# Heavy-lift coaxial octocopter drone

**Who needs it and why**
- Crews who carry tools, cable and materials to masts, roofs and hillsides that a crane can't reach.
- Specialist dealers sell it, train the buyers and repair it in small workshops with hand tools.

**Flight**
- Payload: 50 kg.
- Mass with batteries, without payload: at most 70 kg.
- Hover with full payload: at least 10 minutes, with 20% of the charge left.
- Full thrust: at least 1.6 times the loaded weight.
- With one motor dead it still lands under control, loaded.

**Size and handling**
- Turning blades stay inside a circle of 3.6 m.
- Folds without tools to at most 1.5 m wide, for a van.
- A load box 350 mm high fits under the parked aircraft. Loads hang from 10 mm shackle pins.
- Loaded, it stands on uneven ground, even when two diagonal feet carry it all.
- It can be folded, without batteries, on a 10° slope.

**Batteries**
- Swapped by one person without tools; no unit above 13 kg.
- Charged on the dealers' chargers for 16 lithium cells in series, 59 V nominal.

**Camera**
- Looks 120° to either side, and from level to straight down.

**Safety**
- A radio stop that works without the flight controller.
- No take-off unless the aircraft is fully unfolded and locked.

**Environment**
- Rain and dust. Parts may reach 70 °C in a parked van.

**Volume and cost**
- 100 aircraft a year.
- Production cost at most 16,000 EUR, for a dealer price near 38,000 EUR. Tooling must pay back at this volume.

**Design reasoning**

**What 50 kg asks of the rotors**

The brief allows 120 kg at take-off. My piece-by-piece estimate is higher, about 79 kg before cables, so I size for 129 kg, or 1,265 N. A pod's share in hover is 316 N.

Rotor diameter decides the flight time. With 44 inch blades (1,120 mm) I estimate 8.5 N m at 2,560 rpm for each motor. That is 2.3 kW, or 18 kW for eight, and about 350 A at 59 V after losses. Two 44 Ah packs used to 80% give 70.4 Ah / 350 A = 12 minutes. Hover power rises as the diameter falls, so 36 inch rotors would draw about 430 A and last 9.8 minutes. With 52 inch rotors and the same gaps, the blades would sweep 3.7 m.

The rotor axes stand 1,470 mm apart across and 1,520 mm fore and aft. The diagonal plus one rotor is 3,235 mm.

At full thrust a pod's upper rotor gives 340 N and its lower one 250 N. Four pods give 2,360 N, 1.87 times the weight. The motors are direct-drive outrunners rated at 9 N m, with a 16 N m peak; a gearbox would add wear and noise. Two 6002 bearings carry each shaft. The fixed one takes 340 N of thrust against a static rating of 2.85 kN.

**Folding an arm that carries 304 N m**

A pod pulls up with 590 N at 515 mm from the fold, which makes 304 N m. If the arm folded upward, its latch would carry that moment. I turn the pin upright instead. Two 8 mm cheeks, 58 mm apart between their middles, take it as 304 / 0.058 = 5.2 kN each, through two dowels apiece. The latch only holds the faces together, with 1 kN.

The latch is a hook over a roller, 5.5° past dead centre, with a sprung safety catch. A sensor sees each hook, and the aircraft arms only with all four shut. Disc springs on the pin give an estimated 18 N m of friction. On a 10° slope a 6.5 kg pod needs 6.5 × 9.81 × 0.517 × sin 10° = 5.7 N m. This is not a transport lock. A strap must hold the folded arms in the van; it isn't in the model yet.

The front arms fold 145° and the rear ones 110°, since they would meet if all four went the whole way. The rear pods then stand 580 mm from the centreline and reach 78 mm further, so the width is about 1,320 mm. The front arms fold first and unfold last. In that order I estimate tipping at 11.8° without packs; the other order gives only 5.3°, so each front arm needs the laser mark "fold first, unfold last", which is still to be drawn.

**Tubes, plates and the mass they cost**

Carbon has about 60% of aluminium's density, but octagonal tubes in it would have to be laid up one by one. The cost aim speaks for 6061-T6 extrusions, which are sawn, drilled and reamed. That costs mass which the 70 kg target doesn't allow, so the choice stays open.

The tubes are octagonal, so that flats rather than friction stop a pod from turning. Arms are 50 mm over flats with 2.5 mm walls, roots 54 mm with 3 mm. At the root's outer dowel holes, 590 N × 765 mm over about 6,450 mm³ gives 70 MPa. The holes' edges see about 2.5 times that, so their fatigue life must be worked out.

Each root sits between two laser-cut 3 mm plates, held 60 mm apart by box beams. Less the pod's weight, (590 − 64) N × 785 mm / 63 mm puts about 6.5 kN on each plate, which two 8 mm dowels carry. The battery bay weakens the upper plate when two diagonal feet carry the aircraft. Its corners are R20, with an estimated 137 MPa there.

**Two packs, because one is too heavy to lift**

One battery would weigh about 23 kg. Two weigh about 11.6 kg each and drop from above onto floating blind-mate sockets. A 20 mm rib in front and a 36 mm one behind let a pack in one way only. A sprung bolt holds it.

Each pack has its own 600 A protection, so a fault in one leaves the other on. That one then carries the 350 A of hover alone, which must be tested for the length of a landing. The radio's stop output opens both packs past the flight controller.

**Leads through a moving joint**

Two copper bars in the belly share out the current, the plus bar through eight 150 A fuses. Each controller has its own pair of leads. They cross the fold in a braided sleeve between rounded liners, and lie coiled in the arm tube, which gives the 101 mm that folding takes. A shock cord draws them back. Each controller takes commands by CAN and by its own PWM wire.

**Legs, load and camera**

The payload eyes are 12 mm holes for the shackle pins. Their hangers end 438 mm above the ground. The legs are moulded in glass-filled nylon, and one bolt frees each.

The camera ball has direct-drive pan and tilt, rated at 0.1 and 0.06 N m. A ball of about 0.25 kg that is 5 mm out of balance needs 0.012 N m. Pan reaches 150° each way, tilt 30° up and 90° down. Hard stops just beyond keep the leads from winding up, so no slip ring is needed.

**Processes for 100 aircraft**

- Tubes, clamps, pack guides and controller cases are extruded, since one die serves hundreds of lengths.
- Hinges, hubs and pod brackets are milled; hinges and hubs are 7075 for strength.
- The two large shells are vacuum formed in PC-ABS. Injection tools nearly a metre long would not pay back. Forming asks for leaning walls and rounded edges.
- Pod covers, legs and pack cases are moulded, at 200 to 400 a year, with draft.
- The nose, the camera's mount, fork and ball, and the latch bolts are printed in PA12, which needs no tool.

Blades, stators, magnets, bearings, controllers, cells, sockets, radar and avionics are bought.

**Assembly and repair**

1. Beams, sockets and the gimbal mount go on the floor plate.
2. The roots follow with their clamps, then the deck, avionics, guides and bars.
3. Legs and arms with their pods are hung, the leads are drawn in, the pods are closed, and the leads are screwed down.
4. Shells, camera, rotors and packs close the job.

Four screws free the upper shell. Roots and their clamps are reamed together, as are the arm hinges and their cheeks, so a dealer replaces each as a set. If the camera ball were bonded shut and its pivot pin bonded into the fork, a failed camera would mean a new ball and fork. So four screws close the ball on a foam seal, with silicone under their heads, and two more hold the pin by its flange. An M4 screw turned into the pin's end draws it out. The cover over the fork's leads is bonded, so a broken lead there means a new fork with its leads.

**Check against the brief**

- Payload 50 kg: to be tested; thrust allows it.
- Mass 70 kg: missed, about 79 kg before cables. At least 9 kg must come off: carbon tubes and plates (40% of about 6.6 kg) and packs for the same 12 minutes at 120 kg (10% of 20.8 kg of cells, as hover power goes with weight^1.5) save about 5 kg, so the four pods, 26 kg, must lose the other 4 kg and the cables' mass. Whether they can, and at what cost, must be worked out.
- Hover 10 minutes: 12 by estimate, to be tested.
- Thrust 1.6 times the weight: met by calculation, 1.87 before cables; 1.6 would still hold at 150 kg.
- One motor dead: to be tested. An upper rotor's 340 N exceeds the 316 N share by 8%, but only near its motor's 16 N m peak. A lower one gives 250 N in the upper's wash, and must prove itself alone. The flight controller must be set to shift load to the other diagonal; 2 × (250 + 383) N still carries 1,265 N. But 383 N takes 383 / 590 × 16 = 10.4 N m from motors rated at 9, so the test must cover their heat over a whole descent.
- Blade circle 3.6 m: met, 3,235 mm.
- Folded width 1.5 m, no tools: met, about 1,320 mm.
- Load 350 mm high on 10 mm pins: met behind the camera, with 438 mm and 12 mm eyes. The camera ball itself clears the ground by only 332 mm, so the box must not reach under it.
- Two diagonal feet: to be tested, 137 MPa estimated.
- Folding on 10°: to be tested, 11.8° estimated in the right order; in the other it tips at 5.3°.
- Batteries: about 11.6 kg against 13, no tools, 16 cells in series: met. For charging, a lead with the packs' socket must join the parts list, and the dealer fits his charger's plug to it.
- Camera angles: 150° each way and straight down are reached, but a front leg stands in the picture near 108°, inside the 120° asked. This is still open: the front legs must move aft, or the buyer must allow it.
- Radio stop and latch interlock: provided, to be tested.
- Rain, dust and 70 °C: to be tested. Motor bearings are covered, controllers potted, and motor plates and floor drain. Lithium pouch cells are usually rated for storage to 60 °C at most, so cells for 70 °C must be found, or the buyer asked whether the packs can stay out of the hot van.
- Hand-tool repair: met for exchanging whole arms, motors, legs and the camera; missed for motor bearings, which are pressed onto their shafts. Worn bearings mean an exchange motor, since no puller gets behind the upper one and the lower one is glued in. The buyer has yet to say whether that will do; if not, the shaft needs room for a puller and the lower seat a fit without glue.
- 100 a year at 16,000 EUR: not costed. Extrusions, laser-cut plates and formed shells are chosen for it, but piece costs and the payback of dies and moulds must be worked out.

Two further risks remain. Loaded hover takes 8 to 9 N m from motors rated at 9. I also estimate the pods' roll resonance at 41 to 47 Hz, and hover turns at 2,560 / 60 = 43 Hz. Both need early tests. The resonance must move a fifth above hover, to 52 Hz, which takes (52 / 41)² = 1.6 times the arms' stiffness in roll and adds mass. How the arms can become stiffer while the aircraft loses 9 kg must be worked out. The model that follows has neither change, and must not be released without both.

design.py (build123d, millimetres) builds the pieces and their assembly, and ends with product, the parts list, where each made piece names the folder of its shop programs. Part 1 of 5:

FILE: design.py
"""Heavy-lift coaxial X8 drone: four folding arms, eight 44 inch rotors, two 16S packs and a ball camera."""

import math
from collections import namedtuple
from functools import cache

from build123d import *


# ---------------------------------------------------------------- layout
POD_X, ARM_Z, ARM_ANGLE = 735, 600, 40
POD_Y = 760
FOLD_AT, SHOULDER_AT = 515, 745  # along an arm, inward from the rotor axis
CLAMP_AT, CLAMP_LENGTH = 753, 64
FRONT_LEG_AT, REAR_LEG_AT = 705, 638
ROTOR_ANGLES = {"front": (26, -3), "rear": (-27, -27)}
LEAD = 0.5  # lead-in chamfer

# ---------------------------------------------------------------- tubes: flats, bevel, corner radius, wall
ARM_TUBE = (50, 10, 7, 2.5)
ROOT_TUBE = (54, 11, 7, 3)
BOND, TUBE_GAP = 0.1, 0.15  # glue lines, and the gap a side where a drawn tube or a moulding goes in
CABLE_BORE, MOUTH, LEAD_Y, LEAD_Z = 34, 1, 9.5, 8.5  # the four supply leads' places in an arm
COIL_R, COIL_TURNS, COIL_START = 18, 3, 145  # they lie coiled in the outer tube, and give the 101 of length that the fold takes
BUNDLE, BRAID_D, BRAID_ENDS = 4, 20, (-22, 115)  # through the fold they lie close in a braided sleeve
LINER_BORE, LINER_LENGTH, LINER_R = 23, 14, 4.5  # a rounded plastic mouth in each hinge half
SLEEVE_D, SLEEVE_HOLE, SLEEVE_SHORT = 10, 10.2, 0.2  # a bolt clamps its hollow section first, then the sleeve keeps it from crushing
DOWEL_D, DOWEL_LENGTH = 8, 16  # ISO 2338, in the hinge cheeks and root clamps, reamed through both pieces once these are screwed together

# ---------------------------------------------------------------- fold: x outward from the joint face, y toward the pin
PIN_Y, PIN_D, PIN_PLAY, PIN_HEAD_D, PIN_HEAD_H = 40, 12, 0.06, 24, 10
FOLD_RANGE, STOW_SKEW = 145, 8
KNUCKLE_R, KNUCKLE_HALF, HORN = 13, 23.5, (6, 16)
BUSH_D, BUSH_LENGTH, BUSH_FLANGE_D, BUSH_FLANGE = 16, 16, 24, 1.48
DISC_D, DISC_H, THICK_WASHER = 25, 3.15, (17, 6.4, 3)  # two nested DIN 2093 springs as fitted, DIN 7349 washer
ARM_BARREL, ARM_SPIGOT, ROOT_BARREL, ROOT_SPIGOT = 36, 58, 34, 64
REGISTER_D, REGISTER_H, REGISTER_PLAY = 40, 3, 0.4
CHEEK_T, CHEEK_SCREWS, CHEEK_END_R, CHEEK_STEP = 8, (18, 82), 10, 11
CHEEK_START, CHEEK_DOWELS = 15, [(10, 8), (70, 8)]
LUG_Y, LUG_HALF, LUG_GAP = -48, 20, 14
LATCH_Y, LATCH_PIVOT_X, LATCH_CATCH_X, LATCH_PIN_D, LATCH_PRESS = -36, 11, -15, 8, 0.03
OVER_CENTRE, ROLLER_D = 2.5, 14  # the shut lever stands 5.5 degrees past dead centre
LEVER_T, LEVER_R, LEVER_TAIL, LEVER_END, LEVER_FACE, LEVER_BACK, LATCH_RANGE = 13.6, 9, 14, -88, -46, -54, 70
HOOK_T, HOOK_SET, HOOK_TOP, STOP_BOLT = 8, 0.5, -30, (10, 4, 12)  # the stop bolt's flats, head and length
CLIP_X, CLIP_W, CLIP_T, CLIP_R, CLIP_LEG, CLIP_LIFT, PEG_D = -46, 12, 0.5, 2, 25, 9, 3
LOCK_X, LOCK_D, LOCK_LENGTH, LOCK_GAP = -29.5, 4, 15, 0.8  # the switch that sees the hook shut
WHIP_X, GNSS_X, ROOT_BOLT_X = -65, -85, -67
JACK_BODY, JACK_FLANGE, SMA_D, SMA_LENGTH = 10, 2, 6.35, 6  # SMA, 1/4-36

# ---------------------------------------------------------------- pod: x outward along the arm, z from its middle
POD_HALF, POD_WIDTH, WALL_IN, WALL_OUT = 72, 72, 28, 36
COLLAR, COLLAR_BEVEL, COLLAR_END, COLLAR_BOLT_X = 58, 12, -92, -72
PINCH_END, PINCH_W, PINCH_LOW, PINCH_Z = -82, 20, -46, -42
SLIT, SAW_D, SAW_END = 2, 80, (-78, -61)  # the slit runs out as the saw leaves it
PLATE_SCREW_Y, PLATE_SCREW_Z, COVER_SCREW_Z, CASE_SCREW_Z = 11, 65, 56, 63
CASE_HALF, CASE_LENGTH, CASE_FLANGE, WEB_IN, WEB_OUT = 70, 76, 12, 48, 52
FIN_TIP, FIN_T, FIN_PITCH, FINS = 62, 2, 6, 24
FIN_CUTS, FIN_CUT_PITCH, FIN_CUT_W, FIN_CUT_DEPTH = 7, 9, 3, 4.5
HOOD_Z, HOOD_W, HOOD_H, HOOD_TOP, HOOD_SCREW = -36, 38, 48, 76, 18
COVER_R, COVER_WALL = 62.5, 2.5
COVER_GAP, COVER_GATE_Y = 0.6, 42.5  # the rims stand clear of the motor plates, with room for the gate's scar
COVER_VENT, COVER_VENT_Y, COVER_VENT_Z = (9, 4), (10, 24, 37), 65
LENS_ANGLE, LENS_H, LENS_T = 84, 92, 2
LAMP_BOARD, LAMP_SCREW, LAMP_SPACER, BOARD_T = (84, 30), 36, 6, 1.6
LAMP_PLUGS = {"J1": (11, 0), "J2": (24, -7), "J3": (24, 7)}
PHASE_Y, PHASE_PITCH, PHASE_Z, ESC_POST_Y, ESC_SIGNAL_Z, ESC_SCREW = 30.5, 7, 36, 31, 24, (22, 48)
PLUG_PITCH, PLUG_LENGTH, PLUG_T, PLUG_PIN, SUPPLY_Y = 10, 20, 11, 8, 12.5

# ---------------------------------------------------------------- motor, as the upper one stands in the pod
MOTOR_R, PLATE_LOW, PLATE_TOP, BASE_TOP, CAN_LOW, CAN_TOP, BELL_TOP, PAD_TOP = 58, 58, 83, 90, 91, 155, 161, 165
MOTOR_PITCH, PILOT_D, PILOT_H, BASE_HUB_R, BASE_HUB_TOP = (40, 52), 52, 2, 38, 93
AIR_IN, AIR_OUT, AIR_SPOKE, BELL_AIR_IN, BELL_AIR_OUT, BELL_SPOKE = 39, 53, 12, 28, 52, 7
GUTTER_W, GUTTER_DEPTH = 8, 8  # rain over the lower motor's bearing cover runs off into the air windows
STATOR_D, STATOR_BORE, STATOR_LOW, STATOR_H, COIL_H, SLOTS, MAGNETS = 100, 44, 112, 28, 7, 36, 42
CAN_BORE, CAN_SEAT, RING_LOW, RING_H, BELL_LOW, PAD_R = 112, 113, 110, 32, 151, 26
VENTS, VENT_D, VENT_Z = 20, 8, 101
NOTCHES, NOTCH_D, NOTCH_PCD, NOTCH_FLOOR = 18, 11, 120, 157
SHAFT_D, SHAFT_END, SHAFT_HEAD_D, SHAFT_HEAD_H, PRESS = 15, 78, 22, 4, 0.04
BEARING_D, BEARING_W, TOWER_TOP, TOWER_BORE = 32, 9, 148, 28  # ISO 15 size 6002
CLIP_GROOVE_D, CLIP_GROOVE_W, WAVE_H = 14.3, 1.1, 1.5  # DIN 471 size 15
SPACER_D, SPACER_BORE, SHAFT_RELIEF = 18, 16, 0.1
SLINGER_D, SLINGER_GAP = 36, 0.4  # the bell shuts in the sliding bearing, and throws rain off it
LID_D, LID_H, LID_PCD = 50, 6, 41

# ---------------------------------------------------------------- hub and blade: z from the hub's underside
PIVOT_X, PIVOT_D, EAR_R, HUB_HALF, HUB_PLATE, HUB_CAP, CROWN_X, CROWN_H = 43, 8, 13, 25, 13, 6, 33, 5
RIB_X, RIB_W, MID_RIB_W, HUB_SCREW_Y = 19, 8, 7, 10
ROOT_T, ROOT_W, ROOT_LENGTH, WASHER_T = 13, 25, 32, 1.6
WAVE_GAP, PIVOT_SHOULDER, PIVOT_THREAD = 0.7, 25, 11  # DIN 137 washer as fitted, ISO 7379 screw
HUB_GAP = ROOT_T + 2 * WASHER_T + WAVE_GAP
BLADE_ROWS = [  # from the pivot, chord, thickness, pitch angle, leading edge
    (22, 20, 9, 0, 10), (34, 27, 11, 8, 12), (50, 39, 10.5, 18, 16.5), (74, 54, 8.5, 18, 22), (112, 69, 6.5, 14.5, 27), (170, 78, 5.4, 12, 30), (240, 76, 4.8, 10, 29),
    (320, 66, 4.2, 8.5, 25), (400, 52, 3.7, 7.5, 18), (465, 38, 2.8, 6.5, 10), (500, 26, 2, 6, 3), (517, 13, 1.6, 5, -4)]
CAMBER, TRAILING_EDGE = 0.045, 0.9
BLADE_BUSH = (12, PIVOT_D + 0.05)  # steel, laminated into the solid root

# ---------------------------------------------------------------- legs
LEG_LEAN, LEG_LENGTH, LEG_GAP, LEG_WALL, LEG_BOLT = 16, 569, 12, 3.5, 22
LEG_TOP, LEG_TIP = (52, 46, 12), (34, 30, 8)
LEG_SPIGOT, LEG_PLAY, LEG_PILOT_D, SADDLE_GAP = 50, 0.05, 12, 0.1
FLUTES, FLUTE_PITCH, FLUTE_D, FLUTE_DEPTH = (4, 3), 12, 11, 1.2  # upright, on a socket's two flanks
FOOT_H, FOOT_WALL = 38, 2.5
SOCKET_LOW, SOCKET_ROOF, SOCKET_BOSS, SADDLE_END, SADDLE_HALF, SADDLE_TOP, SADDLE_BOLTS = -77, -32, (-28, 46, 30, 14), 68, 32, 10, (19, 56)

# ---------------------------------------------------------------- fuselage: z from the arms' plane
EDGE_R, SHELL_WALL, SEAM_Z, SHELL_DRAFT, SHOULDER_DRAFT = 6, 2, 33, 1.5, 6
NOSE_Y, ROOF_Z, BELLY_Z = -520, 166, -135
NOSE_TIP, CHEEK, TEMPLE, FLANK = (44, NOSE_Y + EDGE_R), (107, -437), (144, -350), (158, -235)  # centres of the edge radii
CHINES = {NOSE_TIP: -43, CHEEK: -56, TEMPLE: -68, FLANK: -72}  # where the sides break toward the belly
FACETS = [(58, -235, ROOF_Z - EDGE_R), (106, -190, ROOF_Z - EDGE_R), (119, -205, 143), (115, -270, -119), (44, -368, BELLY_Z + EDGE_R)]  # repeated aft
SHOULDER_END, SHOULDER_BASE = (48, -30), [(130, -275), (146, -195)]  # across the arm; in plan
SHOULDER_LOW, SHOULDER_TOP, SHOULDER_RIDGE = (-40, -52), (46, 59), 10  # at the end and at the base
HOOD_Y, HOOD_LOW, HOOD_WALL, LIP, SEAM_GAP = -362, -43, 2.5, 5, 0.4
LIP_LAND = 1.2  # the upper lip's blunt edge
WINDOW, WINDOW_Z, WINDOW_T = (84, 66), -5, 2
SLIT_SIZE, SLIT_AT, SLIT_Z, SLIT_SLOPE, GUIDE_T = (56, 5), 39, 25, 8, 3
LIGHT_BOARD, LIGHT_SCREW, LIGHT_DEPTH, LIGHT_DROP = (72, 16), 32, 9, 4
GILL_AT, GILL_PITCH, GILL_SIZE = 58, 11, (54, 8)
SCREEN = (35, 60, 0.5)  # behind the gills

# ---------------------------------------------------------------- frame
PLATE_T, BEAM = 3, (20, 60, 2)
FLOOR_TOP, DECK_LOW = -BEAM[1] / 2, BEAM[1] / 2
FLOOR_LOW, DECK_TOP = FLOOR_TOP - PLATE_T, DECK_LOW + PLATE_T
CLAMP_W, CLAMP_SLIT, CLAMP_BOLT_Y, CLAMP_BOLT_PITCH, CLAMP_SEAT = 76, 1, 32.5, 44, 14
CLAMP_DOWELS = (-20, 20)  # through plate, clamp and tube wall: they carry the 6.5 kN that full thrust puts on each plate
CROSS_Y, SIDE_X, SIDE_BOLTS, PLATE_HALF = 178, 130, (-110, 0, 110), 152
BAY_R = 20  # the bay's corners in the deck carry the frame's twist on uneven ground, and reach into the packs' flutes
DROP_AT, FLOOR_HOLE, CABLE_HOLE, FEED_AT = 850, 40, 26, (88, -310)
FLOOR_SLOT, FLOOR_SLOT_Y = (120, 34, 14), 212  # the way in for the pack guides' upper screws
TABS, TAB_W, TAB_T = [(108, -380, -23), (92, -420, -25)], 13, 4  # the hood's screws, and the way to its wall
RIM_SIDES, RIM_TAIL, RIM_REACH, RIM_BLOCK, RIM_SCREW_Z = (-170, -45, 45, 170), 60, 17, 8.5, 23
HANGER_X, HANGER_W, HANGER_T, HANGER_LOW, HANGER_EYE = 43, 30, 12, -162, 12
HANGER_FOOT, HANGER_FOOT_T, HANGER_BOLT = 40, 6, 13
DRAIN_D, DRAIN_AT = 8, (114, 55)
BUS_W, BUS_T, BUS_POST, BUS_GAP, PLUS_HALF, MINUS_ENDS = 30, 3, 50, 20, 189, (-249, 234)
MINUS_TOP = FLOOR_LOW - BUS_POST
PLUS_TOP = MINUS_TOP - BUS_T - BUS_GAP
TERMINAL_X, FUSE_ROWS, RETURN_ROWS, PACK_TERMINAL, WING_W = 7.5, (116, 88), (226, 200), (24, 64), 22  # every terminal is open from below
CONVERTER_PLUS_Y, CONVERTER_MINUS_Y = -150, -241
FUSE_PITCH, FUSE_BLADE, CARRIER_W, CARRIER_H = 30, 1, 13, 12
INSERT_HOLE, INSERT_LENGTH, INSERT_FLANGE_D, INSERT_FLANGE_T = 6, 8, 8, 1  # flanged heat-set insert M5
LUGS = {"Cable lug": (5, 1.5, 8.4, 20), "Pack lug": (6, 2.5, 12, 27), "Small lug": (5, 1, 4.6, 16), "Line fuse": (5, 1, 10, 44)}  # screw, palm, barrel, reach
BELLY_POST, CONVERTER_AT, CONVERTER = (32, 246), (42, -300), (54, 64, 22)
HUB_AT, HUB_BOARD, HUB_SCREWS, HUB_POST = (0, -256), (136, 66), (126, 56), 10
HUB_PLUGS = {"J1": (-50, -26), "J2": (50, -26), "J3": (-26, 26), "J4": (26, 26), "J5": (-46, 26), "J6": (46, 26), "J7": (-17, -26), "J8": (-36, -26), "J9": (36, -26),
             "J10": (-30, -12), "J11": (30, -12), "J12": (-61, -10), "J13": (61, -10), "J14": (5, -26), "J15": (22, -26), "J16": (-60, 8), "J17": (60, 8)}
PILOT_AT, AUTOPILOT, AUTOPILOT_SCREWS, DAMPER = (0, -332), (76, 54, 20), (90, 40), 12
RADIO_AT, RADIO, RADAR_Y, RADAR = (42, -404), (40, 44, 16), -499, (70, 18, 52)

# ---------------------------------------------------------------- packs and their bay
PACK_X, PACK_W, PACK_H, PACK_BEVEL, HANDLE_H, HANDLE_D = 56, 106, 233, (21, 16), 31, 12
PACK_L, TUB_H, PACK_WALL, PACK_RIB, PACK_DRAFT, HANDLE_PITCH = 310, 175.5, 2.5, (20, 6), 0.5, 120
KEY_RIB, PACK_FOOT, GUIDE_FLARE = 36, (3.5, 14), (2, 10)  # the rear rib is too wide for the front guide; run and rise of the lead-ins
CELLS, CELLS_LOW, PACK_SOCKET, SOCKET_POLE, SOCKET_DATA = (95, 274, 176), 17, (30, 70, 12), 14, -29  # the pouches lie flat and swell into the pad
SOCKET_FLOAT, SOCKET_GASKET, SOCKET_FLANGE, FLOAT_SCREW_D, PLUG_EAR = 1.5, 1.5, 4.5, 5, (49, 10)
PAD, MONITOR, MONITOR_SINK, RIB_SINK = (94, 236, 22), (60, 220, 8), 1.2, 1.5  # the foam pad, and how far they press into it
PACK_SCREW, PACK_FLUTE, PACK_BOSS, HANDLE_PAD, SEAL_SIZE, SEAL_REBATE = (46.5, 148.5), 12.5, (7.5, 14), 4.2, 1.5, 1
PACK_FILLET, WELL_FILLET, RIB_FILLET = PACK_WALL / 2, 1, 0.7  # inside corners; smaller beside the screws' heads and the guides' lips
TUB_GATE, GATE_WELL_D, GATE_SINK = (0, 70), 10, 0.8  # the gate lies in a dimple of the floor
GUIDE_WALL, GUIDE_CHEEK, GUIDE_POST, ROOF_SCREW_Y, CROSS_BOLTS, SLIDE = 2.6, 38, (10, 12), 56, (30, 82), 0.4
BOLT_LENGTH, BOLT_H, BOLT_TRAVEL, BOLT_PIN_Y, THUMB, THUMB_TOP = 42, 11, 6.5, 15, (33, 6), 190
SPRING_D, SPRING_WIRE, SPRING_FITTED, SPRING_FREE = 6, 0.6, 18, 25

# ---------------------------------------------------------------- gimbal: z from the ball's centre
GIMBAL_Y, BALL_Z, BALL_R, BALL_HALF, BALL_WALL, BALL_SEAM = -390, 380, 48, 39, 2.5, -20
YOKE_HALF, YOKE_W, NECK_D, NECK_TOP, MOUNT_D, MOUNT_LOW = 50, 44, 48, 75, 54, 76
PAN_MOTOR, PAN_HUB, TILT_MOTOR, MOTOR_BORE = (40, 78, 94), (30, 64), (28, 25, 32), 7
DAMPER_PITCH, DAMPER_PLATE_T, MOUNT_PCD, GLASS_D = 64, PLATE_T, 44, 34
CHANNEL_W, STRIP_W, STRIP_T, CAMERA_W = 7, 10, 1.5, 30  # the yoke's cable channel and its cover
PAN_RANGE, TILT_RANGE, OVERRUN, STOP_PLAY = 150, (-30, 90), 4, 0.4  # hard stops just past both ranges keep the leads from being wound up
PAN_LUG_IN, PAN_LUG_OUT, PAN_LUG_H, PAN_LUG_ARC = 20.4, 22.4, 4, 24  # at the back of the neck; it runs in a rebate of the mount
TILT_PEG_R, TILT_PEG_D, TILT_PEG_H = 16, 5, 3  # on the ball's left flat; it runs in a groove of the yoke
MOUNT_TOP = ARM_Z + FLOOR_LOW - DAMPER - DAMPER_PLATE_T - BALL_Z

# ---------------------------------------------------------------- threads and screw heads
PITCH = {2: 0.4, 2.5: 0.45, 3: 0.5, 4: 0.7, 5: 0.8, 6: 1, SMA_D: 0.706, 12: 0.75}
CLEAR = {2: 2.4, 2.5: 2.9, 3: 3.4, 4: 4.5, 5: 5.5, 6: 6.6}
CAP_HEAD = {2: (3.8, 1.5), 2.5: (4.5, 2), 3: (5.5, 2.5), 4: (7, 3), 5: (8.5, 4), 6: (10, 5)}  # ISO 4762: head, key
BUTTON_HEAD = {3: (5.7, 1.65, 2), 4: (7.6, 2.2, 2.5), 5: (9.5, 2.75, 3), 6: (10.5, 3.3, 4)}  # ISO 7380: head, height, key
LOCKNUT = {5: (8, 4.7, 6.2), 6: (10, 5.2, 7)}  # ISO 7040: flats, hexagon, height
CLINCH = {5: (6.4, 8.7, 2), 6: (8.7, 11, 4)}  # self-clinching nut: hole, body, height

X, Y, Z = Vector(1, 0, 0), Vector(0, 1, 0), Vector(0, 0, 1)
ALONG_Y = Plane(origin=(0, 0, 0), x_dir=Z, z_dir=Y)  # sketches on it have z across and x up
CUT, KEEP = Mode.SUBTRACT, Mode.INTERSECT


# ================================================================ features
Drilling = namedtuple("Drilling", "at along d depth thread tap ream sink", defaults=(0, 0, False, 0))


def drilled(at, along, d, depth, ream=False):
    return Drilling(Vector(at), Vector(along), d, depth, ream=ream, sink=d + 2 * LEAD if ream else 0)


def tapped(at, along, thread, depth, through=False):
    return Drilling(Vector(at), Vector(along), round(thread - PITCH[thread], 2), depth + (0 if through else 3 * PITCH[thread]), thread, depth)


def dowel_hole(at, depth, d=DOWEL_D):
    """Reamed straight down; the pin brings its own lead-in."""
    return Drilling(Vector(at), -Z, d, depth, ream=True)


def polar(r, degrees):
    return r * math.cos(math.radians(degrees)), r * math.sin(math.radians(degrees))


def circle_of(pcd, count, first=0):
    return [polar(pcd / 2, first + 360 * k / count) for k in range(count)]


def corners(x, y):
    return [(x, y), (-x, y), (-x, -y), (x, -y)]


def rod(at, along, d, length, mode=Mode.ADD):
    add(Solid.make_cylinder(d / 2, length, Plane(at, z_dir=along)), mode=mode)


def block(xs, ys, zs, mode=Mode.ADD):
    low, high = zip(*(sorted(span) for span in (xs, ys, zs)))
    add(Solid.make_box(*(b - a for a, b in zip(low, high)), Plane(low)), mode=mode)


def prism(sketch, start, end, plane=Plane.XY, mode=Mode.ADD):
    extrude(plane.offset(start) * sketch, amount=end - start, dir=plane.z_dir, mode=mode)


def drill(holes):
    tools = []
    for h in holes:
        entry = Plane(h.at, z_dir=h.along)
        tools.append(Solid.make_cylinder(h.d / 2, h.depth + 1, entry.offset(-1)))
        if h.thread:
            tools.append(Solid.make_cylinder(h.thread / 2, h.tap + 1, entry.offset(-1)))
        if h.sink:
            tools.append(Solid.make_cone(h.sink / 2 + 1, h.d / 2, (h.sink - h.d) / 2 + 1, entry.offset(-1)))
    add(tools, mode=CUT)


def drafted(sketch, start, end, plane=Plane.XY, draft=1, mode=Mode.ADD):
    """A moulded prism: the sketch holds at the start, and shrinks toward the end."""
    extrude(plane.offset(start) * sketch, amount=abs(end - start), dir=plane.z_dir * math.copysign(1, end - start), taper=draft, mode=mode)


def turned(profile, arc=360, mode=Mode.ADD, middle=0):
    revolve(Plane.XZ.rotated((0, 0, middle - arc / 2 * (arc < 360))) * outline(profile), Axis.Z, arc, mode=mode)


def outline(points, radius=0):
    with BuildSketch() as s:
        area = sum(a[0] * b[1] - a[1] * b[0] for a, b in zip(points, [*points[1:], points[0]]))
        Polygon(*(points if area > 0 else points[::-1]), align=None)
        if radius:
            fillet(s.vertices(), radius)
    return s.sketch


def oblong(width, height, radius=0, at=((0, 0),)):
    with BuildSketch() as s:
        with Locations(*at):
            RectangleRounded(width, height, radius) if radius else Rectangle(width, height)
    return s.sketch


def slot(length, width, at=((0, 0),), angle=0):
    with BuildSketch() as s:
        with Locations(*at):
            SlotOverall(length, width, rotation=angle)
    return s.sketch


def discs(d, at=((0, 0),)):
    with BuildSketch() as s:
        with Locations(*at):
            Circle(d / 2)
    return s.sketch


def octagon(width, height, bevel, radius, grow=0):
    x, y, b = width / 2 + grow, height / 2 + grow, bevel + grow * (2 - math.sqrt(2))
    return outline([(x, y - b), (x - b, y), (b - x, y), (-x, y - b), (-x, b - y), (b - x, -y), (x - b, -y), (x, b - y)], radius and radius + grow)


def grown(sketch, amount):
    with BuildSketch() as s:
        add(sketch)
        offset(amount=amount)
    return s.sketch


def tube_section(tube, grow=0):
    return octagon(tube[0], tube[0], tube[1], tube[2], grow)


def belt(circles):
    """The outline of a band round circles (x, y, r), which are listed anticlockwise."""
    tangents = []
    for (ax, ay, ar), (bx, by, br) in zip(circles, [*circles[1:], circles[0]]):
        way = math.degrees(math.atan2(by - ay, bx - ax) - math.acos((ar - br) / math.hypot(bx - ax, by - ay)))
        tangents.append((Vector(ax, ay) + polar(ar, way), Vector(bx, by) + polar(br, way), way))
    with BuildSketch() as s:
        with BuildLine():
            for (x, y, r), before, after in zip(circles, [tangents[-1], *tangents], tangents):
                if r:
                    ThreePointArc(before[1], Vector(x, y) + polar(r, before[2] + (after[2] - before[2]) % 360 / 2), after[0])
                Line(after[0], after[1])
        make_face()
    return s.sketch


def sectors(inner, outer, count, spoke, radius, first=0):
    """Windows between the spokes of a wheel; the first spoke lies at that angle."""
    with BuildSketch() as s:
        Circle(outer)
        Circle(inner, mode=CUT)
        with PolarLocations(outer / 2, count, first):
            Rectangle(outer + 2, spoke, mode=CUT)
        fillet(s.vertices(), radius)
    return s.sketch


def lead_in(section, level, way, plane, mode):
    """A chamfered end or mouth: section(grow) at the level, one lead further along the way."""
    grow = LEAD if mode == CUT else -LEAD
    loft([plane.offset(level) * section(grow), plane.offset(level + way * LEAD) * section(0)], ruled=True, mode=mode)


def eased(room, parting, radius):
    """A mould's core with its sharp edges rounded, but for those on the parting: the moulding's inside corners."""
    room = room.solid()

    def stands_out(edge):
        spot, (a, b) = edge @ 0.5, (face.normal_at(edge @ 0.5) for face in room.faces() if edge in face.edges())
        return a.get_angle(b) > 20 and not room.is_inside(spot + (a - b).normalized() * 0.1)

    return room.fillet(radius, [edge for edge in room.edges() if abs(parting.to_local_coords(edge @ 0.5).Z) > 0.01 and stands_out(edge)])


def arm_point(along, across=0):
    """Plan position on the front right arm."""
    return Vector(POD_X, -POD_Y) - polar(along, -ARM_ANGLE) + polar(across, 90 - ARM_ANGLE)


def quadrants(x, y):
    return corners(abs(x), abs(y))


# ================================================================ motor
PILOT_LOW = PLATE_TOP - PILOT_H
GROOVE_TOP = PLATE_TOP + CLIP_GROOVE_W - 1
SPACER_LOW, SPACER_TOP = PLATE_TOP + BEARING_W, TOWER_TOP - BEARING_W
MOTOR_SCREWS, LID_SCREWS, HUB_SCREW_SPOTS = corners(MOTOR_PITCH[0] / 2, MOTOR_PITCH[1] / 2), circle_of(LID_PCD, 3, 30), corners(RIB_X, HUB_SCREW_Y)
BASE_OUTSIDE = [(STATOR_BORE / 2 - BOND / 2 - LEAD, TOWER_TOP), (STATOR_BORE / 2 - BOND / 2, TOWER_TOP - LEAD), (STATOR_BORE / 2 - BOND / 2, STATOR_LOW),
                (STATOR_BORE / 2 + 2, STATOR_LOW), (STATOR_BORE / 2 + 2, BASE_HUB_TOP), (BASE_HUB_R, BASE_HUB_TOP), (BASE_HUB_R, BASE_TOP),
                (MOTOR_R - LEAD, BASE_TOP), (MOTOR_R, BASE_TOP - LEAD), (MOTOR_R, PLATE_TOP)]
BASE_UNDERSIDE = [(PILOT_D / 2 - 0.03 - LEAD, PILOT_LOW), (PILOT_D / 2 - 0.03, PILOT_LOW + LEAD), (PILOT_D / 2 - 0.03, PLATE_TOP), (MOTOR_R, PLATE_TOP)]
# The bearing at the base takes the thrust both ways, between its shoulder and the cover. The other's outer ring slides, and the wave washer under it preloads the pair.
SEAT_R, FLOAT_R = BEARING_D / 2 + 0.02, BEARING_D / 2 + 0.01
BASE_TOP_SEAT = [(FLOAT_R + LEAD, TOWER_TOP), (FLOAT_R, TOWER_TOP - LEAD), (FLOAT_R, SPACER_TOP - WAVE_H), (TOWER_BORE / 2, SPACER_TOP - WAVE_H)]
BASE_LOW_SEAT = [(SEAT_R + LEAD, PILOT_LOW), (SEAT_R, PILOT_LOW + LEAD), (SEAT_R, PLATE_TOP + BEARING_W), (TOWER_BORE / 2, PLATE_TOP + BEARING_W)]
BASE_HOLES = [*(tapped((x, y, PLATE_TOP), Z, 5, BASE_HUB_TOP - PLATE_TOP, True) for x, y in MOTOR_SCREWS), *(tapped((x, y, PILOT_LOW), Z, 3, 8) for x, y in LID_SCREWS)]


def air_windows():
    return sectors(AIR_IN, AIR_OUT, 4, AIR_SPOKE, 4.5, 45)


def phase_slot():
    return slot(2 * PHASE_PITCH + 8, 8, [(0, PHASE_Y)])


@cache
def make_motor_base():
    with BuildPart() as p:
        turned([*BASE_OUTSIDE, *BASE_UNDERSIDE[-2::-1], *BASE_LOW_SEAT, *BASE_TOP_SEAT[::-1]])
        prism(air_windows(), PLATE_TOP, BASE_TOP, mode=CUT)
        prism(phase_slot(), PLATE_TOP, BASE_HUB_TOP, mode=CUT)
        drill(BASE_HOLES)
    return p.part


CAN_INSIDE = [(CAN_SEAT / 2 + LEAD, CAN_TOP), (CAN_SEAT / 2, CAN_TOP - LEAD), (CAN_SEAT / 2, RING_LOW), (CAN_BORE / 2, RING_LOW), (CAN_BORE / 2, CAN_LOW)]
CAN_VENTS = [drilled((x, y, VENT_Z), Vector(-x, -y, 0).normalized(), VENT_D, 4) for x, y in circle_of(2 * MOTOR_R, VENTS)]


@cache
def make_motor_can():
    with BuildPart() as p:
        turned([*CAN_INSIDE, (MOTOR_R, CAN_LOW), (MOTOR_R, CAN_TOP)])
        drill(CAN_VENTS)
    return p.part


SLINGER = [(9.5, TOWER_TOP + SLINGER_GAP), (SLINGER_D / 2, TOWER_TOP + SLINGER_GAP), (SLINGER_D / 2, BELL_LOW)]
BELL_UNDERSIDE = [(9.5, TOWER_TOP), *SLINGER, (CAN_SEAT / 2 - 0.03 - LEAD, BELL_LOW), (CAN_SEAT / 2 - 0.03, BELL_LOW + LEAD), (CAN_SEAT / 2 - 0.03, CAN_TOP),
                  (MOTOR_R, CAN_TOP), (MOTOR_R, BELL_TOP - 1.5)]
BELL_TOPSIDE = [(PAD_R, PAD_TOP), (PAD_R, BELL_TOP), (MOTOR_R - 1.5, BELL_TOP), (MOTOR_R, BELL_TOP - 1.5)]
BELL_BORE = [(SHAFT_D / 2, TOWER_TOP), (SHAFT_D / 2, PAD_TOP - LEAD), (SHAFT_D / 2 + LEAD, PAD_TOP)]
BELL_HOLES = [tapped((x, y, PAD_TOP), -Z, 4, PAD_TOP - BELL_LOW, True) for x, y in HUB_SCREW_SPOTS]
NOTCH_SPOTS = circle_of(NOTCH_PCD, NOTCHES, 180 / NOTCHES)


def bell_windows():
    return sectors(BELL_AIR_IN, BELL_AIR_OUT, 6, BELL_SPOKE, 5.5)


@cache
def make_bell_cap():
    with BuildPart() as p:
        turned([*BELL_UNDERSIDE, *BELL_TOPSIDE[-2::-1], *BELL_BORE[::-1]])
        prism(bell_windows(), BELL_LOW, BELL_TOP, mode=CUT)
        prism(discs(NOTCH_D, NOTCH_SPOTS), NOTCH_FLOOR, BELL_TOP, mode=CUT)
        drill(BELL_HOLES)
    return p.part


SHAFT_TOP = PAD_TOP + SHAFT_HEAD_H
JOURNAL_R = (SHAFT_D + 0.005) / 2  # k5
SHAFT_WAIST = [(JOURNAL_R, SPACER_LOW + 1), (SHAFT_D / 2 - SHAFT_RELIEF, SPACER_LOW + 2), (SHAFT_D / 2 - SHAFT_RELIEF, SPACER_TOP - 2), (JOURNAL_R, SPACER_TOP - 1)]
SHAFT_PROFILE = [(JOURNAL_R - LEAD, SHAFT_END), (JOURNAL_R, SHAFT_END + LEAD), *SHAFT_WAIST, (JOURNAL_R, BELL_LOW), ((SHAFT_D + PRESS) / 2, BELL_LOW + 1),
                 ((SHAFT_D + PRESS) / 2, PAD_TOP), (SHAFT_HEAD_D / 2 - 0.02, PAD_TOP), (SHAFT_HEAD_D / 2 - 0.02, SHAFT_TOP - LEAD), (SHAFT_HEAD_D / 2 - 0.02 - LEAD, SHAFT_TOP)]


@cache
def make_motor_shaft():
    with BuildPart() as p:
        turned([(0, SHAFT_END), *SHAFT_PROFILE, (0, SHAFT_TOP)])
        prism(discs(2 * SHAFT_D) - discs(CLIP_GROOVE_D), GROOVE_TOP - CLIP_GROOVE_W, GROOVE_TOP, mode=CUT)
    return p.part


@cache
def make_bearing_spacer():
    return sleeve(SPACER_D, SPACER_BORE, SPACER_TOP - SPACER_LOW)


LID_LOW = PILOT_LOW - LID_H
LID_HOLES = [drilled((x, y, PILOT_LOW), -Z, CLEAR[3], LID_H) for x, y in LID_SCREWS]
LID_RECESS = (TOWER_BORE, LID_H + PILOT_H - 1.5)
LID_SPIGOT = [(BEARING_D / 2 - 0.1, PLATE_TOP), (BEARING_D / 2 - 0.1, PILOT_LOW), (LID_D / 2, PILOT_LOW)]


@cache
def make_bearing_cover():
    with BuildPart() as p:
        turned([(0, PLATE_TOP), *LID_SPIGOT, (LID_D / 2, LID_LOW), (0, LID_LOW)])
        rod((0, 0, PLATE_TOP), -Z, *LID_RECESS, CUT)
        drill(LID_HOLES)
    return p.part


@cache
def make_stator():
    with BuildPart() as p:
        with BuildSketch(Plane.XY.offset(STATOR_LOW)):
            Circle(STATOR_D / 2)
            Circle(STATOR_BORE / 2, mode=CUT)
            with PolarLocations(STATOR_D / 2, SLOTS):
                Rectangle(4, 2, mode=CUT)
        extrude(amount=STATOR_H)
        with BuildSketch(Plane.XY.offset(STATOR_LOW - COIL_H)):  # coil ends
            with PolarLocations(STATOR_D / 2 - 10, SLOTS, 180 / SLOTS):
                Rectangle(14, 5.2)
        extrude(amount=STATOR_H + 2 * COIL_H)
        prism(phase_slot(), STATOR_LOW - COIL_H, STATOR_LOW)  # lead-out
    return p.part


@cache
def make_magnet_ring():
    with BuildPart() as p:
        prism(discs(CAN_SEAT - BOND) - discs(STATOR_D + 7), RING_LOW, RING_LOW + RING_H)
        with BuildSketch(Plane.XY.offset(STATOR_LOW)):
            with PolarLocations(STATOR_D / 2 + 2.3, MAGNETS):
                Rectangle(3.4, 6)
        extrude(amount=STATOR_H)
    return p.part


@cache
def make_phase_sleeve():
    with BuildPart() as p:
        prism(phase_slot() - grown(phase_slot(), -0.7), PLATE_LOW, BASE_HUB_TOP)
    return p.part


PLATE_BORE, PLATE_SINK_D, PLATE_SEAT = 36, 10, POD_HALF - 1
PLATE_HOLES = [drilled((x, y, PLATE_TOP), -Z, CLEAR[5], PLATE_TOP - PLATE_SEAT) for x, y in MOTOR_SCREWS]
PLATE_SIDE_HOLES = [tapped((x, y, PLATE_SCREW_Z), -X * math.copysign(1, x), 5, 17, True) for x, y in corners(WALL_IN - 0.05, PLATE_SCREW_Y)]


def plate_boss():
    return oblong(2 * WALL_IN - 0.1, POD_WIDTH - 0.4, 1)


def plate_gutters():
    return slot(AIR_IN - PILOT_D / 2 + 2 * GUTTER_W, GUTTER_W, circle_of(AIR_IN + PILOT_D / 2, 2))


@cache
def make_motor_plate():
    with BuildPart() as p:
        rod((0, 0, POD_HALF), Z, 2 * MOTOR_R, PLATE_TOP - POD_HALF)
        prism(plate_boss(), PLATE_LOW, POD_HALF)
        drill([drilled((0, 0, PLATE_TOP), -Z, PILOT_D, PLATE_TOP - POD_HALF, True), *PLATE_HOLES, *PLATE_SIDE_HOLES])
        rod((0, 0, PLATE_LOW), Z, PLATE_BORE, POD_HALF - PLATE_LOW, CUT)
        prism(discs(PLATE_SINK_D, MOTOR_SCREWS), PLATE_LOW, PLATE_SEAT, mode=CUT)
        prism(air_windows(), POD_HALF, PLATE_TOP, mode=CUT)
        prism(plate_gutters(), PLATE_TOP - GUTTER_DEPTH, PLATE_TOP, mode=CUT)
        prism(phase_slot(), PLATE_LOW, PLATE_TOP, mode=CUT)
    return p.part


# ================================================================ hub and blades
RIB_END, HUB_TOP = RIB_X + RIB_W / 2, HUB_PLATE + HUB_GAP
HUB_HOLES = [drilled((x, y, HUB_TOP), -Z, CLEAR[4], HUB_TOP) for x, y in HUB_SCREW_SPOTS]
PIVOT_SPOTS = [(PIVOT_X, 0), (-PIVOT_X, 0)]
HUB_PIVOTS = [tapped((x, 0, HUB_PLATE), -Z, 6, HUB_PLATE, True) for x, _ in PIVOT_SPOTS]
PIVOT_SEAT = PIVOT_SHOULDER - HUB_CAP - HUB_GAP  # the shoulder is tightened onto its seat, and the wave washer sets the friction
CAP_HOLES = [drilled((x, y, HUB_CAP + CROWN_H), -Z, CLEAR[4], HUB_CAP + CROWN_H) for x, y in HUB_SCREW_SPOTS]
CAP_PIVOTS = [drilled((x, 0, HUB_CAP), -Z, PIVOT_D, HUB_CAP, True) for x, _ in PIVOT_SPOTS]
CAP_SINK, CAP_SINK_D = 4, 8
BLADE_RANGE = round(90 + math.degrees(math.atan((PIVOT_X - RIB_END) / HUB_HALF) - math.asin(ROOT_W / 2 / math.hypot(PIVOT_X - RIB_END, HUB_HALF))) - 0.1, 1)


def hub_plan():
    return belt([(PIVOT_X, 0, EAR_R), (RIB_END, HUB_HALF, 0), (-RIB_END, HUB_HALF, 0), (-PIVOT_X, 0, EAR_R), (-RIB_END, -HUB_HALF, 0), (RIB_END, -HUB_HALF, 0)])


def hub_ribs():
    return oblong(RIB_W, 2 * HUB_HALF, at=[(-RIB_X, 0), (RIB_X, 0)]) + oblong(MID_RIB_W, 2 * HUB_HALF)


@cache
def make_hub():
    with BuildPart() as p:
        prism(hub_plan(), 0, HUB_PLATE)
        prism(hub_ribs(), HUB_PLATE, HUB_TOP)
        drill([*HUB_HOLES, *HUB_PIVOTS, drilled((0, 0, 0), Z, SHAFT_HEAD_D, SHAFT_HEAD_H + LEAD, True)])
        prism(discs(PIVOT_D, PIVOT_SPOTS), HUB_PLATE - PIVOT_SEAT, HUB_PLATE, mode=CUT)
    return p.part


def crown_plan():
    return hub_plan() & oblong(2 * CROWN_X, 4 * HUB_HALF)


@cache
def make_hub_cap():
    with BuildPart() as p:
        prism(hub_plan(), 0, HUB_CAP)
        prism(crown_plan(), HUB_CAP, HUB_CAP + CROWN_H)
        prism(discs(CAP_SINK_D, HUB_SCREW_SPOTS), HUB_CAP + CROWN_H - CAP_SINK, HUB_CAP + CROWN_H, mode=CUT)
        drill([*CAP_HOLES, *CAP_PIVOTS])
    return p.part


def aerofoil(x, chord, thick, pitch, nose):
    """Points round one blade section, from the trailing edge over the back to the nose and home along the face."""
    points = []
    for k in range(-8, 9):
        s = (1 - math.cos(math.pi * k / 8)) / 2
        half = 5 * thick * (0.2969 * math.sqrt(s) - 0.126 * s - 0.3516 * s**2 + 0.2843 * s**3 - 0.1036 * s**4) + s * TRAILING_EDGE / 2
        middle = (CAMBER * (4 * s * (1 - s) - 0.7) + (0.5 - s) * math.tan(math.radians(pitch))) * chord
        points.append(Vector(x, nose - s * chord, middle - math.copysign(half, k)))
    return points


def blade_section(row):
    points, steps = aerofoil(*row), list(range(9))
    nose = (points[9] - points[7]) / 2
    return Wire([Edge.make_spline(points[:9], [points[1] - points[0], nose], parameters=steps, scale=False),
                 Edge.make_spline(points[8:], [nose, points[-1] - points[-2]], parameters=steps, scale=False), Edge.make_line(points[-1], points[0])])


@cache
def make_blade_ccw():
    """Carbon laminate: a solid root that runs out into a thick neck, and diagonal skins on a foam core, which keep flutter far above the top speed."""
    with BuildPart() as p:
        prism(slot(ROOT_LENGTH + ROOT_W, ROOT_W, [(ROOT_LENGTH / 2, 0)]), -ROOT_T / 2, ROOT_T / 2)
        fillet(p.edges().filter_by(Axis.Z, reverse=True), 2)
        add(Solid.make_loft([blade_section(row) for row in BLADE_ROWS]))
        rod((0, 0, -ROOT_T / 2), Z, BLADE_BUSH[0], ROOT_T, CUT)
    return p.part


@cache
def make_blade_cw():
    with BuildPart() as p:
        mirror(make_blade_ccw(), Plane.XZ)
    return p.part


# ================================================================ pod
WALL_MID, WALL_T = (WALL_IN + WALL_OUT) / 2, WALL_OUT - WALL_IN


def wall_holes(side):
    """Through the wall on that side: motor plate screws and cover screws."""
    return [*(drilled((side * WALL_OUT, y, z), -X * side, CLEAR[5], WALL_T) for y, z in corners(PLATE_SCREW_Y, PLATE_SCREW_Z)),
            *(tapped((side * WALL_OUT, 0, z), -X * side, 4, WALL_T, True) for z in (-COVER_SCREW_Z, COVER_SCREW_Z))]


def wall_edge_holes(side):
    return [tapped((side * WALL_MID, y, z), -Y * math.copysign(1, y), 4, 11) for y, z in corners(POD_WIDTH / 2, CASE_SCREW_Z)]


def collar_section():
    return octagon(COLLAR, COLLAR, COLLAR_BEVEL, 9)


def pinch_section():
    half, flat = COLLAR / 2, COLLAR / 2 - COLLAR_BEVEL
    side = [(PINCH_W / 2, PINCH_LOW), (PINCH_W / 2, PINCH_W / 2 - half - flat), (half, -flat), (half, flat), (flat, half)]
    with BuildSketch() as s:
        add(outline([*side, *((-y, z) for y, z in side[::-1])]))
        fillet(s.vertices().filter_by_position(Axis.Y, -half, half), 9)
        fillet([v for v in s.vertices() if abs(v.Y - side[1][1]) < 0.01], 6.5)
    return s.sketch


BRACKET_BORE, BRACKET_WINDOWS, PINCH_SEAT, SLIP = 40, (16, corners(24, 48)), PINCH_W / 2, 0.1
BRACKET_HOLES = [drilled((COLLAR_BOLT_X, COLLAR / 2, 0), -Y, CLEAR[5], COLLAR), drilled((COLLAR_BOLT_X, PINCH_SEAT, PINCH_Z), -Y, CLEAR[4], PINCH_SEAT),
                 tapped((COLLAR_BOLT_X, -PINCH_SEAT, PINCH_Z), Y, 4, PINCH_SEAT, True), *wall_edge_holes(-1)]


@cache
def make_pod_bracket():
    with BuildPart() as p:
        prism(oblong(POD_WIDTH, 2 * POD_HALF) - discs(*BRACKET_WINDOWS) - discs(BRACKET_BORE), -WALL_OUT, -WALL_IN, Plane.YZ)
        prism(collar_section(), COLLAR_END, PINCH_END, Plane.YZ)
        prism(pinch_section(), PINCH_END, -WALL_OUT, Plane.YZ)
        prism(tube_section(ARM_TUBE, SLIP), COLLAR_END, -WALL_OUT, Plane.YZ, CUT)
        lead_in(lambda grow: tube_section(ARM_TUBE, SLIP + grow), COLLAR_END, 1, Plane.YZ, CUT)
        prism(slot(2 * SAW_D, SAW_D, [(SAW_END[0] - SAW_D / 2, SAW_END[1])]), -SLIT / 2, SLIT / 2, Plane.XZ, CUT)
        drill([*wall_holes(-1), *BRACKET_HOLES])
    return p.part


WALL_HOLES = [*wall_holes(1), *wall_edge_holes(1), *(tapped((WALL_OUT, 0, z), -X, 3, WALL_T, True) for z in (-LAMP_SCREW, LAMP_SCREW))]


def wall_plan():
    return oblong(POD_WIDTH, 2 * POD_HALF) - oblong(52, 60, 8) - oblong(16, 14, 4, corners(18, 46))

@cache
def make_pod_wall():
    with BuildPart() as p:
        prism(wall_plan(), WALL_IN, WALL_OUT, Plane.YZ)
        drill(WALL_HOLES)
    return p.part


HOOD_SCREWS = [HOOD_Z - HOOD_SCREW, HOOD_Z + HOOD_SCREW]
CASE_HOLES = [*(drilled((x, WEB_OUT, z), -Y, CLEAR[4], WEB_OUT - POD_WIDTH / 2) for x, z in corners(WALL_MID, CASE_SCREW_Z)),
              *(drilled((0, WEB_OUT, z), -Y, CLEAR[3], WEB_OUT - WEB_IN) for z in HOOD_SCREWS)]
CASE_THREADS = [tapped((x, WEB_IN, z), Y, 3, WEB_OUT - WEB_IN, True) for x, z in corners(*ESC_SCREW)]
FIN_CUT_X = [(k - (FIN_CUTS - 1) / 2) * FIN_CUT_PITCH for k in range(FIN_CUTS)]


def case_section():
    with BuildSketch() as s:
        add(oblong(WEB_OUT - POD_WIDTH / 2, 2 * CASE_HALF, at=[((WEB_OUT + POD_WIDTH / 2) / 2, 0)]))
        add(oblong(2 * WEB_IN, 2 * (CASE_HALF - CASE_FLANGE), 1), mode=CUT)
        with Locations(((WEB_OUT + FIN_TIP) / 2, 0)), GridLocations(0, FIN_PITCH, 1, FINS):
            Rectangle(FIN_TIP - WEB_OUT, FIN_T)
    return s.sketch


def case_clearings():
    """Where the fins give way to the hood and the screw heads."""
    return oblong(HOOD_H + 2, HOOD_W + 1, 3.2, [(HOOD_Z, 0)]) + oblong(9, 22, 3.2, corners(CASE_SCREW_Z, CASE_LENGTH / 2))


def capacitor_window():
    return slot(31, 15, [(HOOD_Z, 0)], 90)


@cache
def make_controller_case():
    with BuildPart() as p:
        prism(case_section(), -CASE_LENGTH / 2, CASE_LENGTH / 2, Plane.YZ)
        prism(case_clearings(), WEB_OUT, FIN_TIP, ALONG_Y, CUT)
        prism(capacitor_window(), WEB_IN, WEB_OUT, ALONG_Y, CUT)
        prism(oblong(2 * CASE_HALF + 2, FIN_CUT_W, at=[(0, x) for x in FIN_CUT_X]), FIN_TIP - FIN_CUT_DEPTH, FIN_TIP, ALONG_Y, CUT)
        drill([*CASE_HOLES, *CASE_THREADS])
    return p.part


HOOD_SEAT, HOOD_SPOTS, COVER_SKIN = WEB_OUT + 3, [(z, 0) for z in HOOD_SCREWS], 2


def hood_wells(grow=0):
    """The screws' wells, open to the ends of the hood."""
    with BuildPart() as p:
        drafted(slot(24 + 2 * grow, 6.4 + 2 * grow, [(HOOD_Z + side * (HOOD_SCREW + 8.8), 0) for side in (-1, 1)]), WEB_OUT if grow else HOOD_SEAT, HOOD_TOP, ALONG_Y, -1)
    return p.part


def hood_body(grow):
    with BuildPart() as p:
        drafted(oblong(HOOD_H + 2 * grow, HOOD_W + 2 * grow, 4 + grow, [(HOOD_Z, 0)]), WEB_OUT, HOOD_TOP + grow, ALONG_Y)
        chamfer(p.edges().group_by(Axis.Y)[-1], 2.5 + 0.6 * grow)
    return p.part


def hood_room():
    return eased(hood_body(-COVER_SKIN) - hood_wells(COVER_SKIN), ALONG_Y.offset(WEB_OUT), COVER_SKIN / 2)


@cache
def make_capacitor_hood():
    with BuildPart() as p:
        add(hood_body(0))
        add([hood_room(), hood_wells()], mode=CUT)
        prism(discs(CLEAR[3], HOOD_SPOTS), WEB_OUT, HOOD_SEAT, ALONG_Y, CUT)
    return p.part


ESC_FACE = POD_WIDTH / 2 + 1
PHASE_PINS = [(-PLUG_PITCH, PHASE_Z, 6), (0, PHASE_Z + 1, 6), (PLUG_PITCH, PHASE_Z, 6)]  # x, z, diameter; uneven, so that each plug goes in one way only
SUPPLY_PINS = [(0, LEAD_Z, 7), (0, -LEAD_Z, 6)]


@cache
def make_controller():
    with BuildPart() as p:
        block((-27, 27), (ESC_FACE, WEB_IN), (-57, 57))
        for side in (-1, 1):
            block((-16, 16), (ESC_POST_Y, ESC_FACE), (side * (PHASE_Z - 6), side * (PHASE_Z + 6)))  # phase sockets
            rod((side * 8, WEB_IN, HOOD_Z), Y, 13, 22)  # capacitors
        block((-7, 7), (ESC_POST_Y, ESC_FACE), (-15, 15))  # supply socket
        block((-6, 6), (ESC_POST_Y, ESC_FACE), (ESC_SIGNAL_Z - 3, ESC_SIGNAL_Z + 3))
        drill([*(drilled((0, WEB_IN, z), -Y, 3, 8) for z in HOOD_SCREWS), *(drilled((x, WEB_IN, z), -Y, CLEAR[3], WEB_IN - ESC_FACE) for x, z in corners(*ESC_SCREW)),
               *(drilled((x, ESC_POST_Y, z), Y, d, PLUG_PIN + 0.5) for x, z, d in [*SUPPLY_PINS, *PHASE_PINS, *((x, -z, d) for x, z, d in PHASE_PINS)])])
    return p.part


@cache
def make_phase_plug():
    with BuildPart() as p:
        prism(oblong(PLUG_T, 2 * PLUG_PITCH + PLUG_T, 3, [(PHASE_Z, 0)]), ESC_POST_Y - PLUG_LENGTH, ESC_POST_Y, ALONG_Y)
        for x, z, d in PHASE_PINS:
            rod((x, ESC_POST_Y, z), Y, d, PLUG_PIN)
    return p.part


@cache
def make_supply_plug():
    """Its leads enter at either side, straight from the arm."""
    with BuildPart() as p:
        prism(oblong(2 * LEAD_Z + PLUG_T, PLUG_T, 2), SUPPLY_Y - PLUG_T / 2, ESC_POST_Y, ALONG_Y)
        for x, z, d in SUPPLY_PINS:
            rod((x, ESC_POST_Y, z), Y, d, PLUG_PIN)
    return p.part


COVER_SEAT, COVER_EDGE, COVER_SPOTS = WALL_OUT + 3, CASE_LENGTH / 2 + 0.2, [(0, -COVER_SCREW_Z), (0, COVER_SCREW_Z)]
COVER_HALF = POD_HALF - COVER_GAP


def ring_section(inner, outer, height):
    return [(inner, -height / 2), (outer, -height / 2), (outer, height / 2), (inner, height / 2)]


def cover_room():
    """What the mould's core fills: the covers' inside, running out past their rims."""
    half = [(COVER_R - COVER_WALL, COVER_HALF - 4), (COVER_R - 4, COVER_HALF - 2.7), (MOTOR_R - 3, COVER_HALF - 2.3), (MOTOR_R - 3, POD_HALF + 0.5), (0, POD_HALF + 4)]
    with BuildPart() as p:
        turned([*half, *((r, -z) for r, z in half[::-1])])
    return p.part


def cover_posts():
    with BuildPart() as p:
        drafted(discs(11.6, COVER_SPOTS), WALL_OUT, COVER_R, Plane.YZ, -1)
        rod((0, 0, -POD_HALF), Z, 2 * COVER_R - 2, 2 * POD_HALF, KEEP)
    return p.part


def pod_cover():
    """What both covers share: a curved shell on +x with two screw wells."""
    rod((0, 0, -POD_HALF), Z, 2 * COVER_R, 2 * POD_HALF)
    chamfer(edges().filter_by(GeomType.CIRCLE), 3)
    drafted(oblong(4 * COVER_R, 2 * COVER_HALF), COVER_EDGE, COVER_R + 1, Plane.YZ, mode=KEEP)
    add(cover_room(), mode=CUT)
    add(cover_posts())
    drafted(discs(7.6, COVER_SPOTS), COVER_SEAT, COVER_R, Plane.YZ, -1, CUT)
    prism(discs(CLEAR[4], COVER_SPOTS), WALL_OUT, COVER_SEAT, Plane.YZ, CUT)


def lens_ledge():
    with BuildPart() as p:
        turned(ring_section(COVER_R - LENS_T - 1.6, COVER_R - 1, LENS_H + 4), LENS_ANGLE + 4)
    return p.part


@cache
def make_lamp_cover():
    with BuildPart() as p:
        pod_cover()
        add(lens_ledge())
        turned(ring_section(COVER_R - LENS_T, COVER_R + 1, LENS_H + 0.6), LENS_ANGLE + 0.6, CUT)
        turned(ring_section(COVER_R - 8, COVER_R, LENS_H - 6), LENS_ANGLE - 6, CUT)
        drafted(slot(*COVER_VENT, [spot for y in COVER_VENT_Y for spot in corners(y, COVER_VENT_Z)]), COVER_EDGE, COVER_R, Plane.YZ, -1, CUT)
    return p.part


@cache
def make_collar_cover():
    with BuildPart() as p:
        pod_cover()
        drafted(grown(pinch_section(), 0.3), COVER_EDGE, COVER_R + 1, Plane.YZ, -1, CUT)
        drafted(slot(16, 6, corners(28, 57)), COVER_EDGE, COVER_R, Plane.YZ, -1, CUT)  # air outlets
    return p.part


@cache
def make_lens():
    with BuildPart() as p:
        turned(ring_section(COVER_R - LENS_T, COVER_R, LENS_H), LENS_ANGLE)
    return p.part


def board(size, screws, hole=3.2):
    with BuildPart() as p:
        prism(oblong(*size, 2) - discs(hole, screws), 0, BOARD_T)
    return p.part


@cache
def make_lamp_board():
    return board(LAMP_BOARD, [(-LAMP_SCREW, 0), (LAMP_SCREW, 0)])


# ================================================================ arms and folds
ARM_HALF, ROOT_HALF = ARM_TUBE[0] / 2, ROOT_TUBE[0] / 2
ARM_END, ROOT_END = FOLD_AT - WALL_OUT, FOLD_AT - CLAMP_AT - CLAMP_LENGTH
ARM_TUBE_HOLES = [drilled((CHEEK_SCREWS[1], 0, ARM_HALF), -Z, CLEAR[5], 2 * ARM_HALF), drilled((FOLD_AT + COLLAR_BOLT_X, ARM_HALF, 0), -Y, CLEAR[5], 2 * ARM_HALF),
                  drilled((*CHEEK_DOWELS[1], ARM_HALF), -Z, DOWEL_D + 0.5, 2 * ARM_HALF)]

ROOT_DOWEL_HOLES = [dowel_hole((ROOT_END + CLAMP_LENGTH / 2 + x, 0, ROOT_HALF), 2 * ROOT_HALF) for x in CLAMP_DOWELS]


def sleeve_places(leg_at):
    """The leg's bolts that don't pass through the hinge's spigot."""
    return [x for x in (FOLD_AT - leg_at + bolt for bolt in SADDLE_BOLTS) if x != ROOT_BOLT_X]


def root_tube_holes(leg_at, antennas):
    bolts = [(ROOT_BOLT_X, CLEAR[6]), *((x, SLEEVE_HOLE) for x in sleeve_places(leg_at))]
    holes = [*(drilled((x, ROOT_HALF, 0), -Y, d, 2 * ROOT_HALF) for x, d in bolts), drilled((CLIP_X, ROOT_HALF, 0), -Y, CLEAR[4], 2 * ROOT_HALF)]
    return holes + [drilled((GNSS_X, 0, ROOT_HALF), -Z, CLEAR[6], 5), drilled((WHIP_X, 0, -ROOT_HALF), Z, CLEAR[6], 5)] * antennas


def hollow_section(size):
    return tube_section(size) - tube_section(size, -size[3])


def tube(size, start, end, holes):
    with BuildPart() as p:
        prism(hollow_section(size), start, end, Plane.YZ)
        drill(holes)
    return p.part


@cache
def make_arm_tube():
    return tube(ARM_TUBE, ARM_BARREL, ARM_END, ARM_TUBE_HOLES)


@cache
def make_front_root():
    return tube(ROOT_TUBE, ROOT_END, -ROOT_BARREL, root_tube_holes(FRONT_LEG_AT, True) + ROOT_DOWEL_HOLES)


@cache
def make_rear_root():
    return tube(ROOT_TUBE, ROOT_END, -ROOT_BARREL, root_tube_holes(REAR_LEG_AT, False) + ROOT_DOWEL_HOLES)


SADDLE_SLEEVE = (7, 2 * ROOT_HALF - SLEEVE_SHORT)


def sleeve(outer, bore, length):
    with BuildPart() as p:
        prism(discs(outer) - discs(bore), 0, length)
    return p.part


@cache
def make_saddle_sleeve():
    return sleeve(SLEEVE_D, *SADDLE_SLEEVE)


def spigot_section(size, grow=0):
    return tube_section(size, grow - size[3] - TUBE_GAP)


def barrel_section():
    flat = ARM_HALF - ARM_TUBE[1]
    half = [(ARM_HALF, flat), (flat, ARM_HALF), (-flat, ARM_HALF), (LUG_Y, LUG_HALF)]
    return outline([*half, *((y, -z) for y, z in half[::-1])], 4)


def bore_mouth(x, way):
    """The seat of a liner's lip."""
    add(Solid.make_cone(CABLE_BORE / 2 + MOUTH, CABLE_BORE / 2, MOUTH, Plane((x, 0, 0), z_dir=way)), mode=CUT)


@cache
def make_fold_liner():
    """Its z runs into the bore. It keeps the leads 8 off the edges of the register."""
    inner, outer = LINER_BORE / 2, CABLE_BORE / 2 - BOND
    with BuildPart() as p:
        with BuildSketch(Plane.XZ) as s:
            add(outline([(inner, 0), (outer + MOUTH, 0), (outer, MOUTH), (outer, LINER_LENGTH - LEAD), (outer - LEAD, LINER_LENGTH), (inner, LINER_LENGTH)]))
            fillet(s.vertices().sort_by_distance((inner, 0))[0], LINER_R)
            fillet(s.vertices().sort_by_distance((inner, LINER_LENGTH))[0], 3)
        revolve(axis=Axis.Z)
    return p.part


LATCH_PIVOT, LATCH_CATCH = (LATCH_PIVOT_X, LATCH_Y), (LATCH_CATCH_X, LATCH_Y - OVER_CENTRE)


def latch_pin_hole(spot):
    return dowel_hole((*spot, LUG_HALF + 4), 2 * LUG_HALF + 8, LATCH_PIN_D)


ARM_SPIGOT_END, ROOT_SPIGOT_END = ARM_BARREL + ARM_SPIGOT, -ROOT_BARREL - ROOT_SPIGOT
ARM_HINGE_HOLES = [*(tapped((x, 0, side * z), -Z * side, 5, z - CABLE_BORE / 2 + 1, True) for x, z in zip(CHEEK_SCREWS, (ARM_HALF, ARM_HALF - ARM_TUBE[3] - TUBE_GAP)) for side in (-1, 1)),
                   latch_pin_hole(LATCH_PIVOT)]
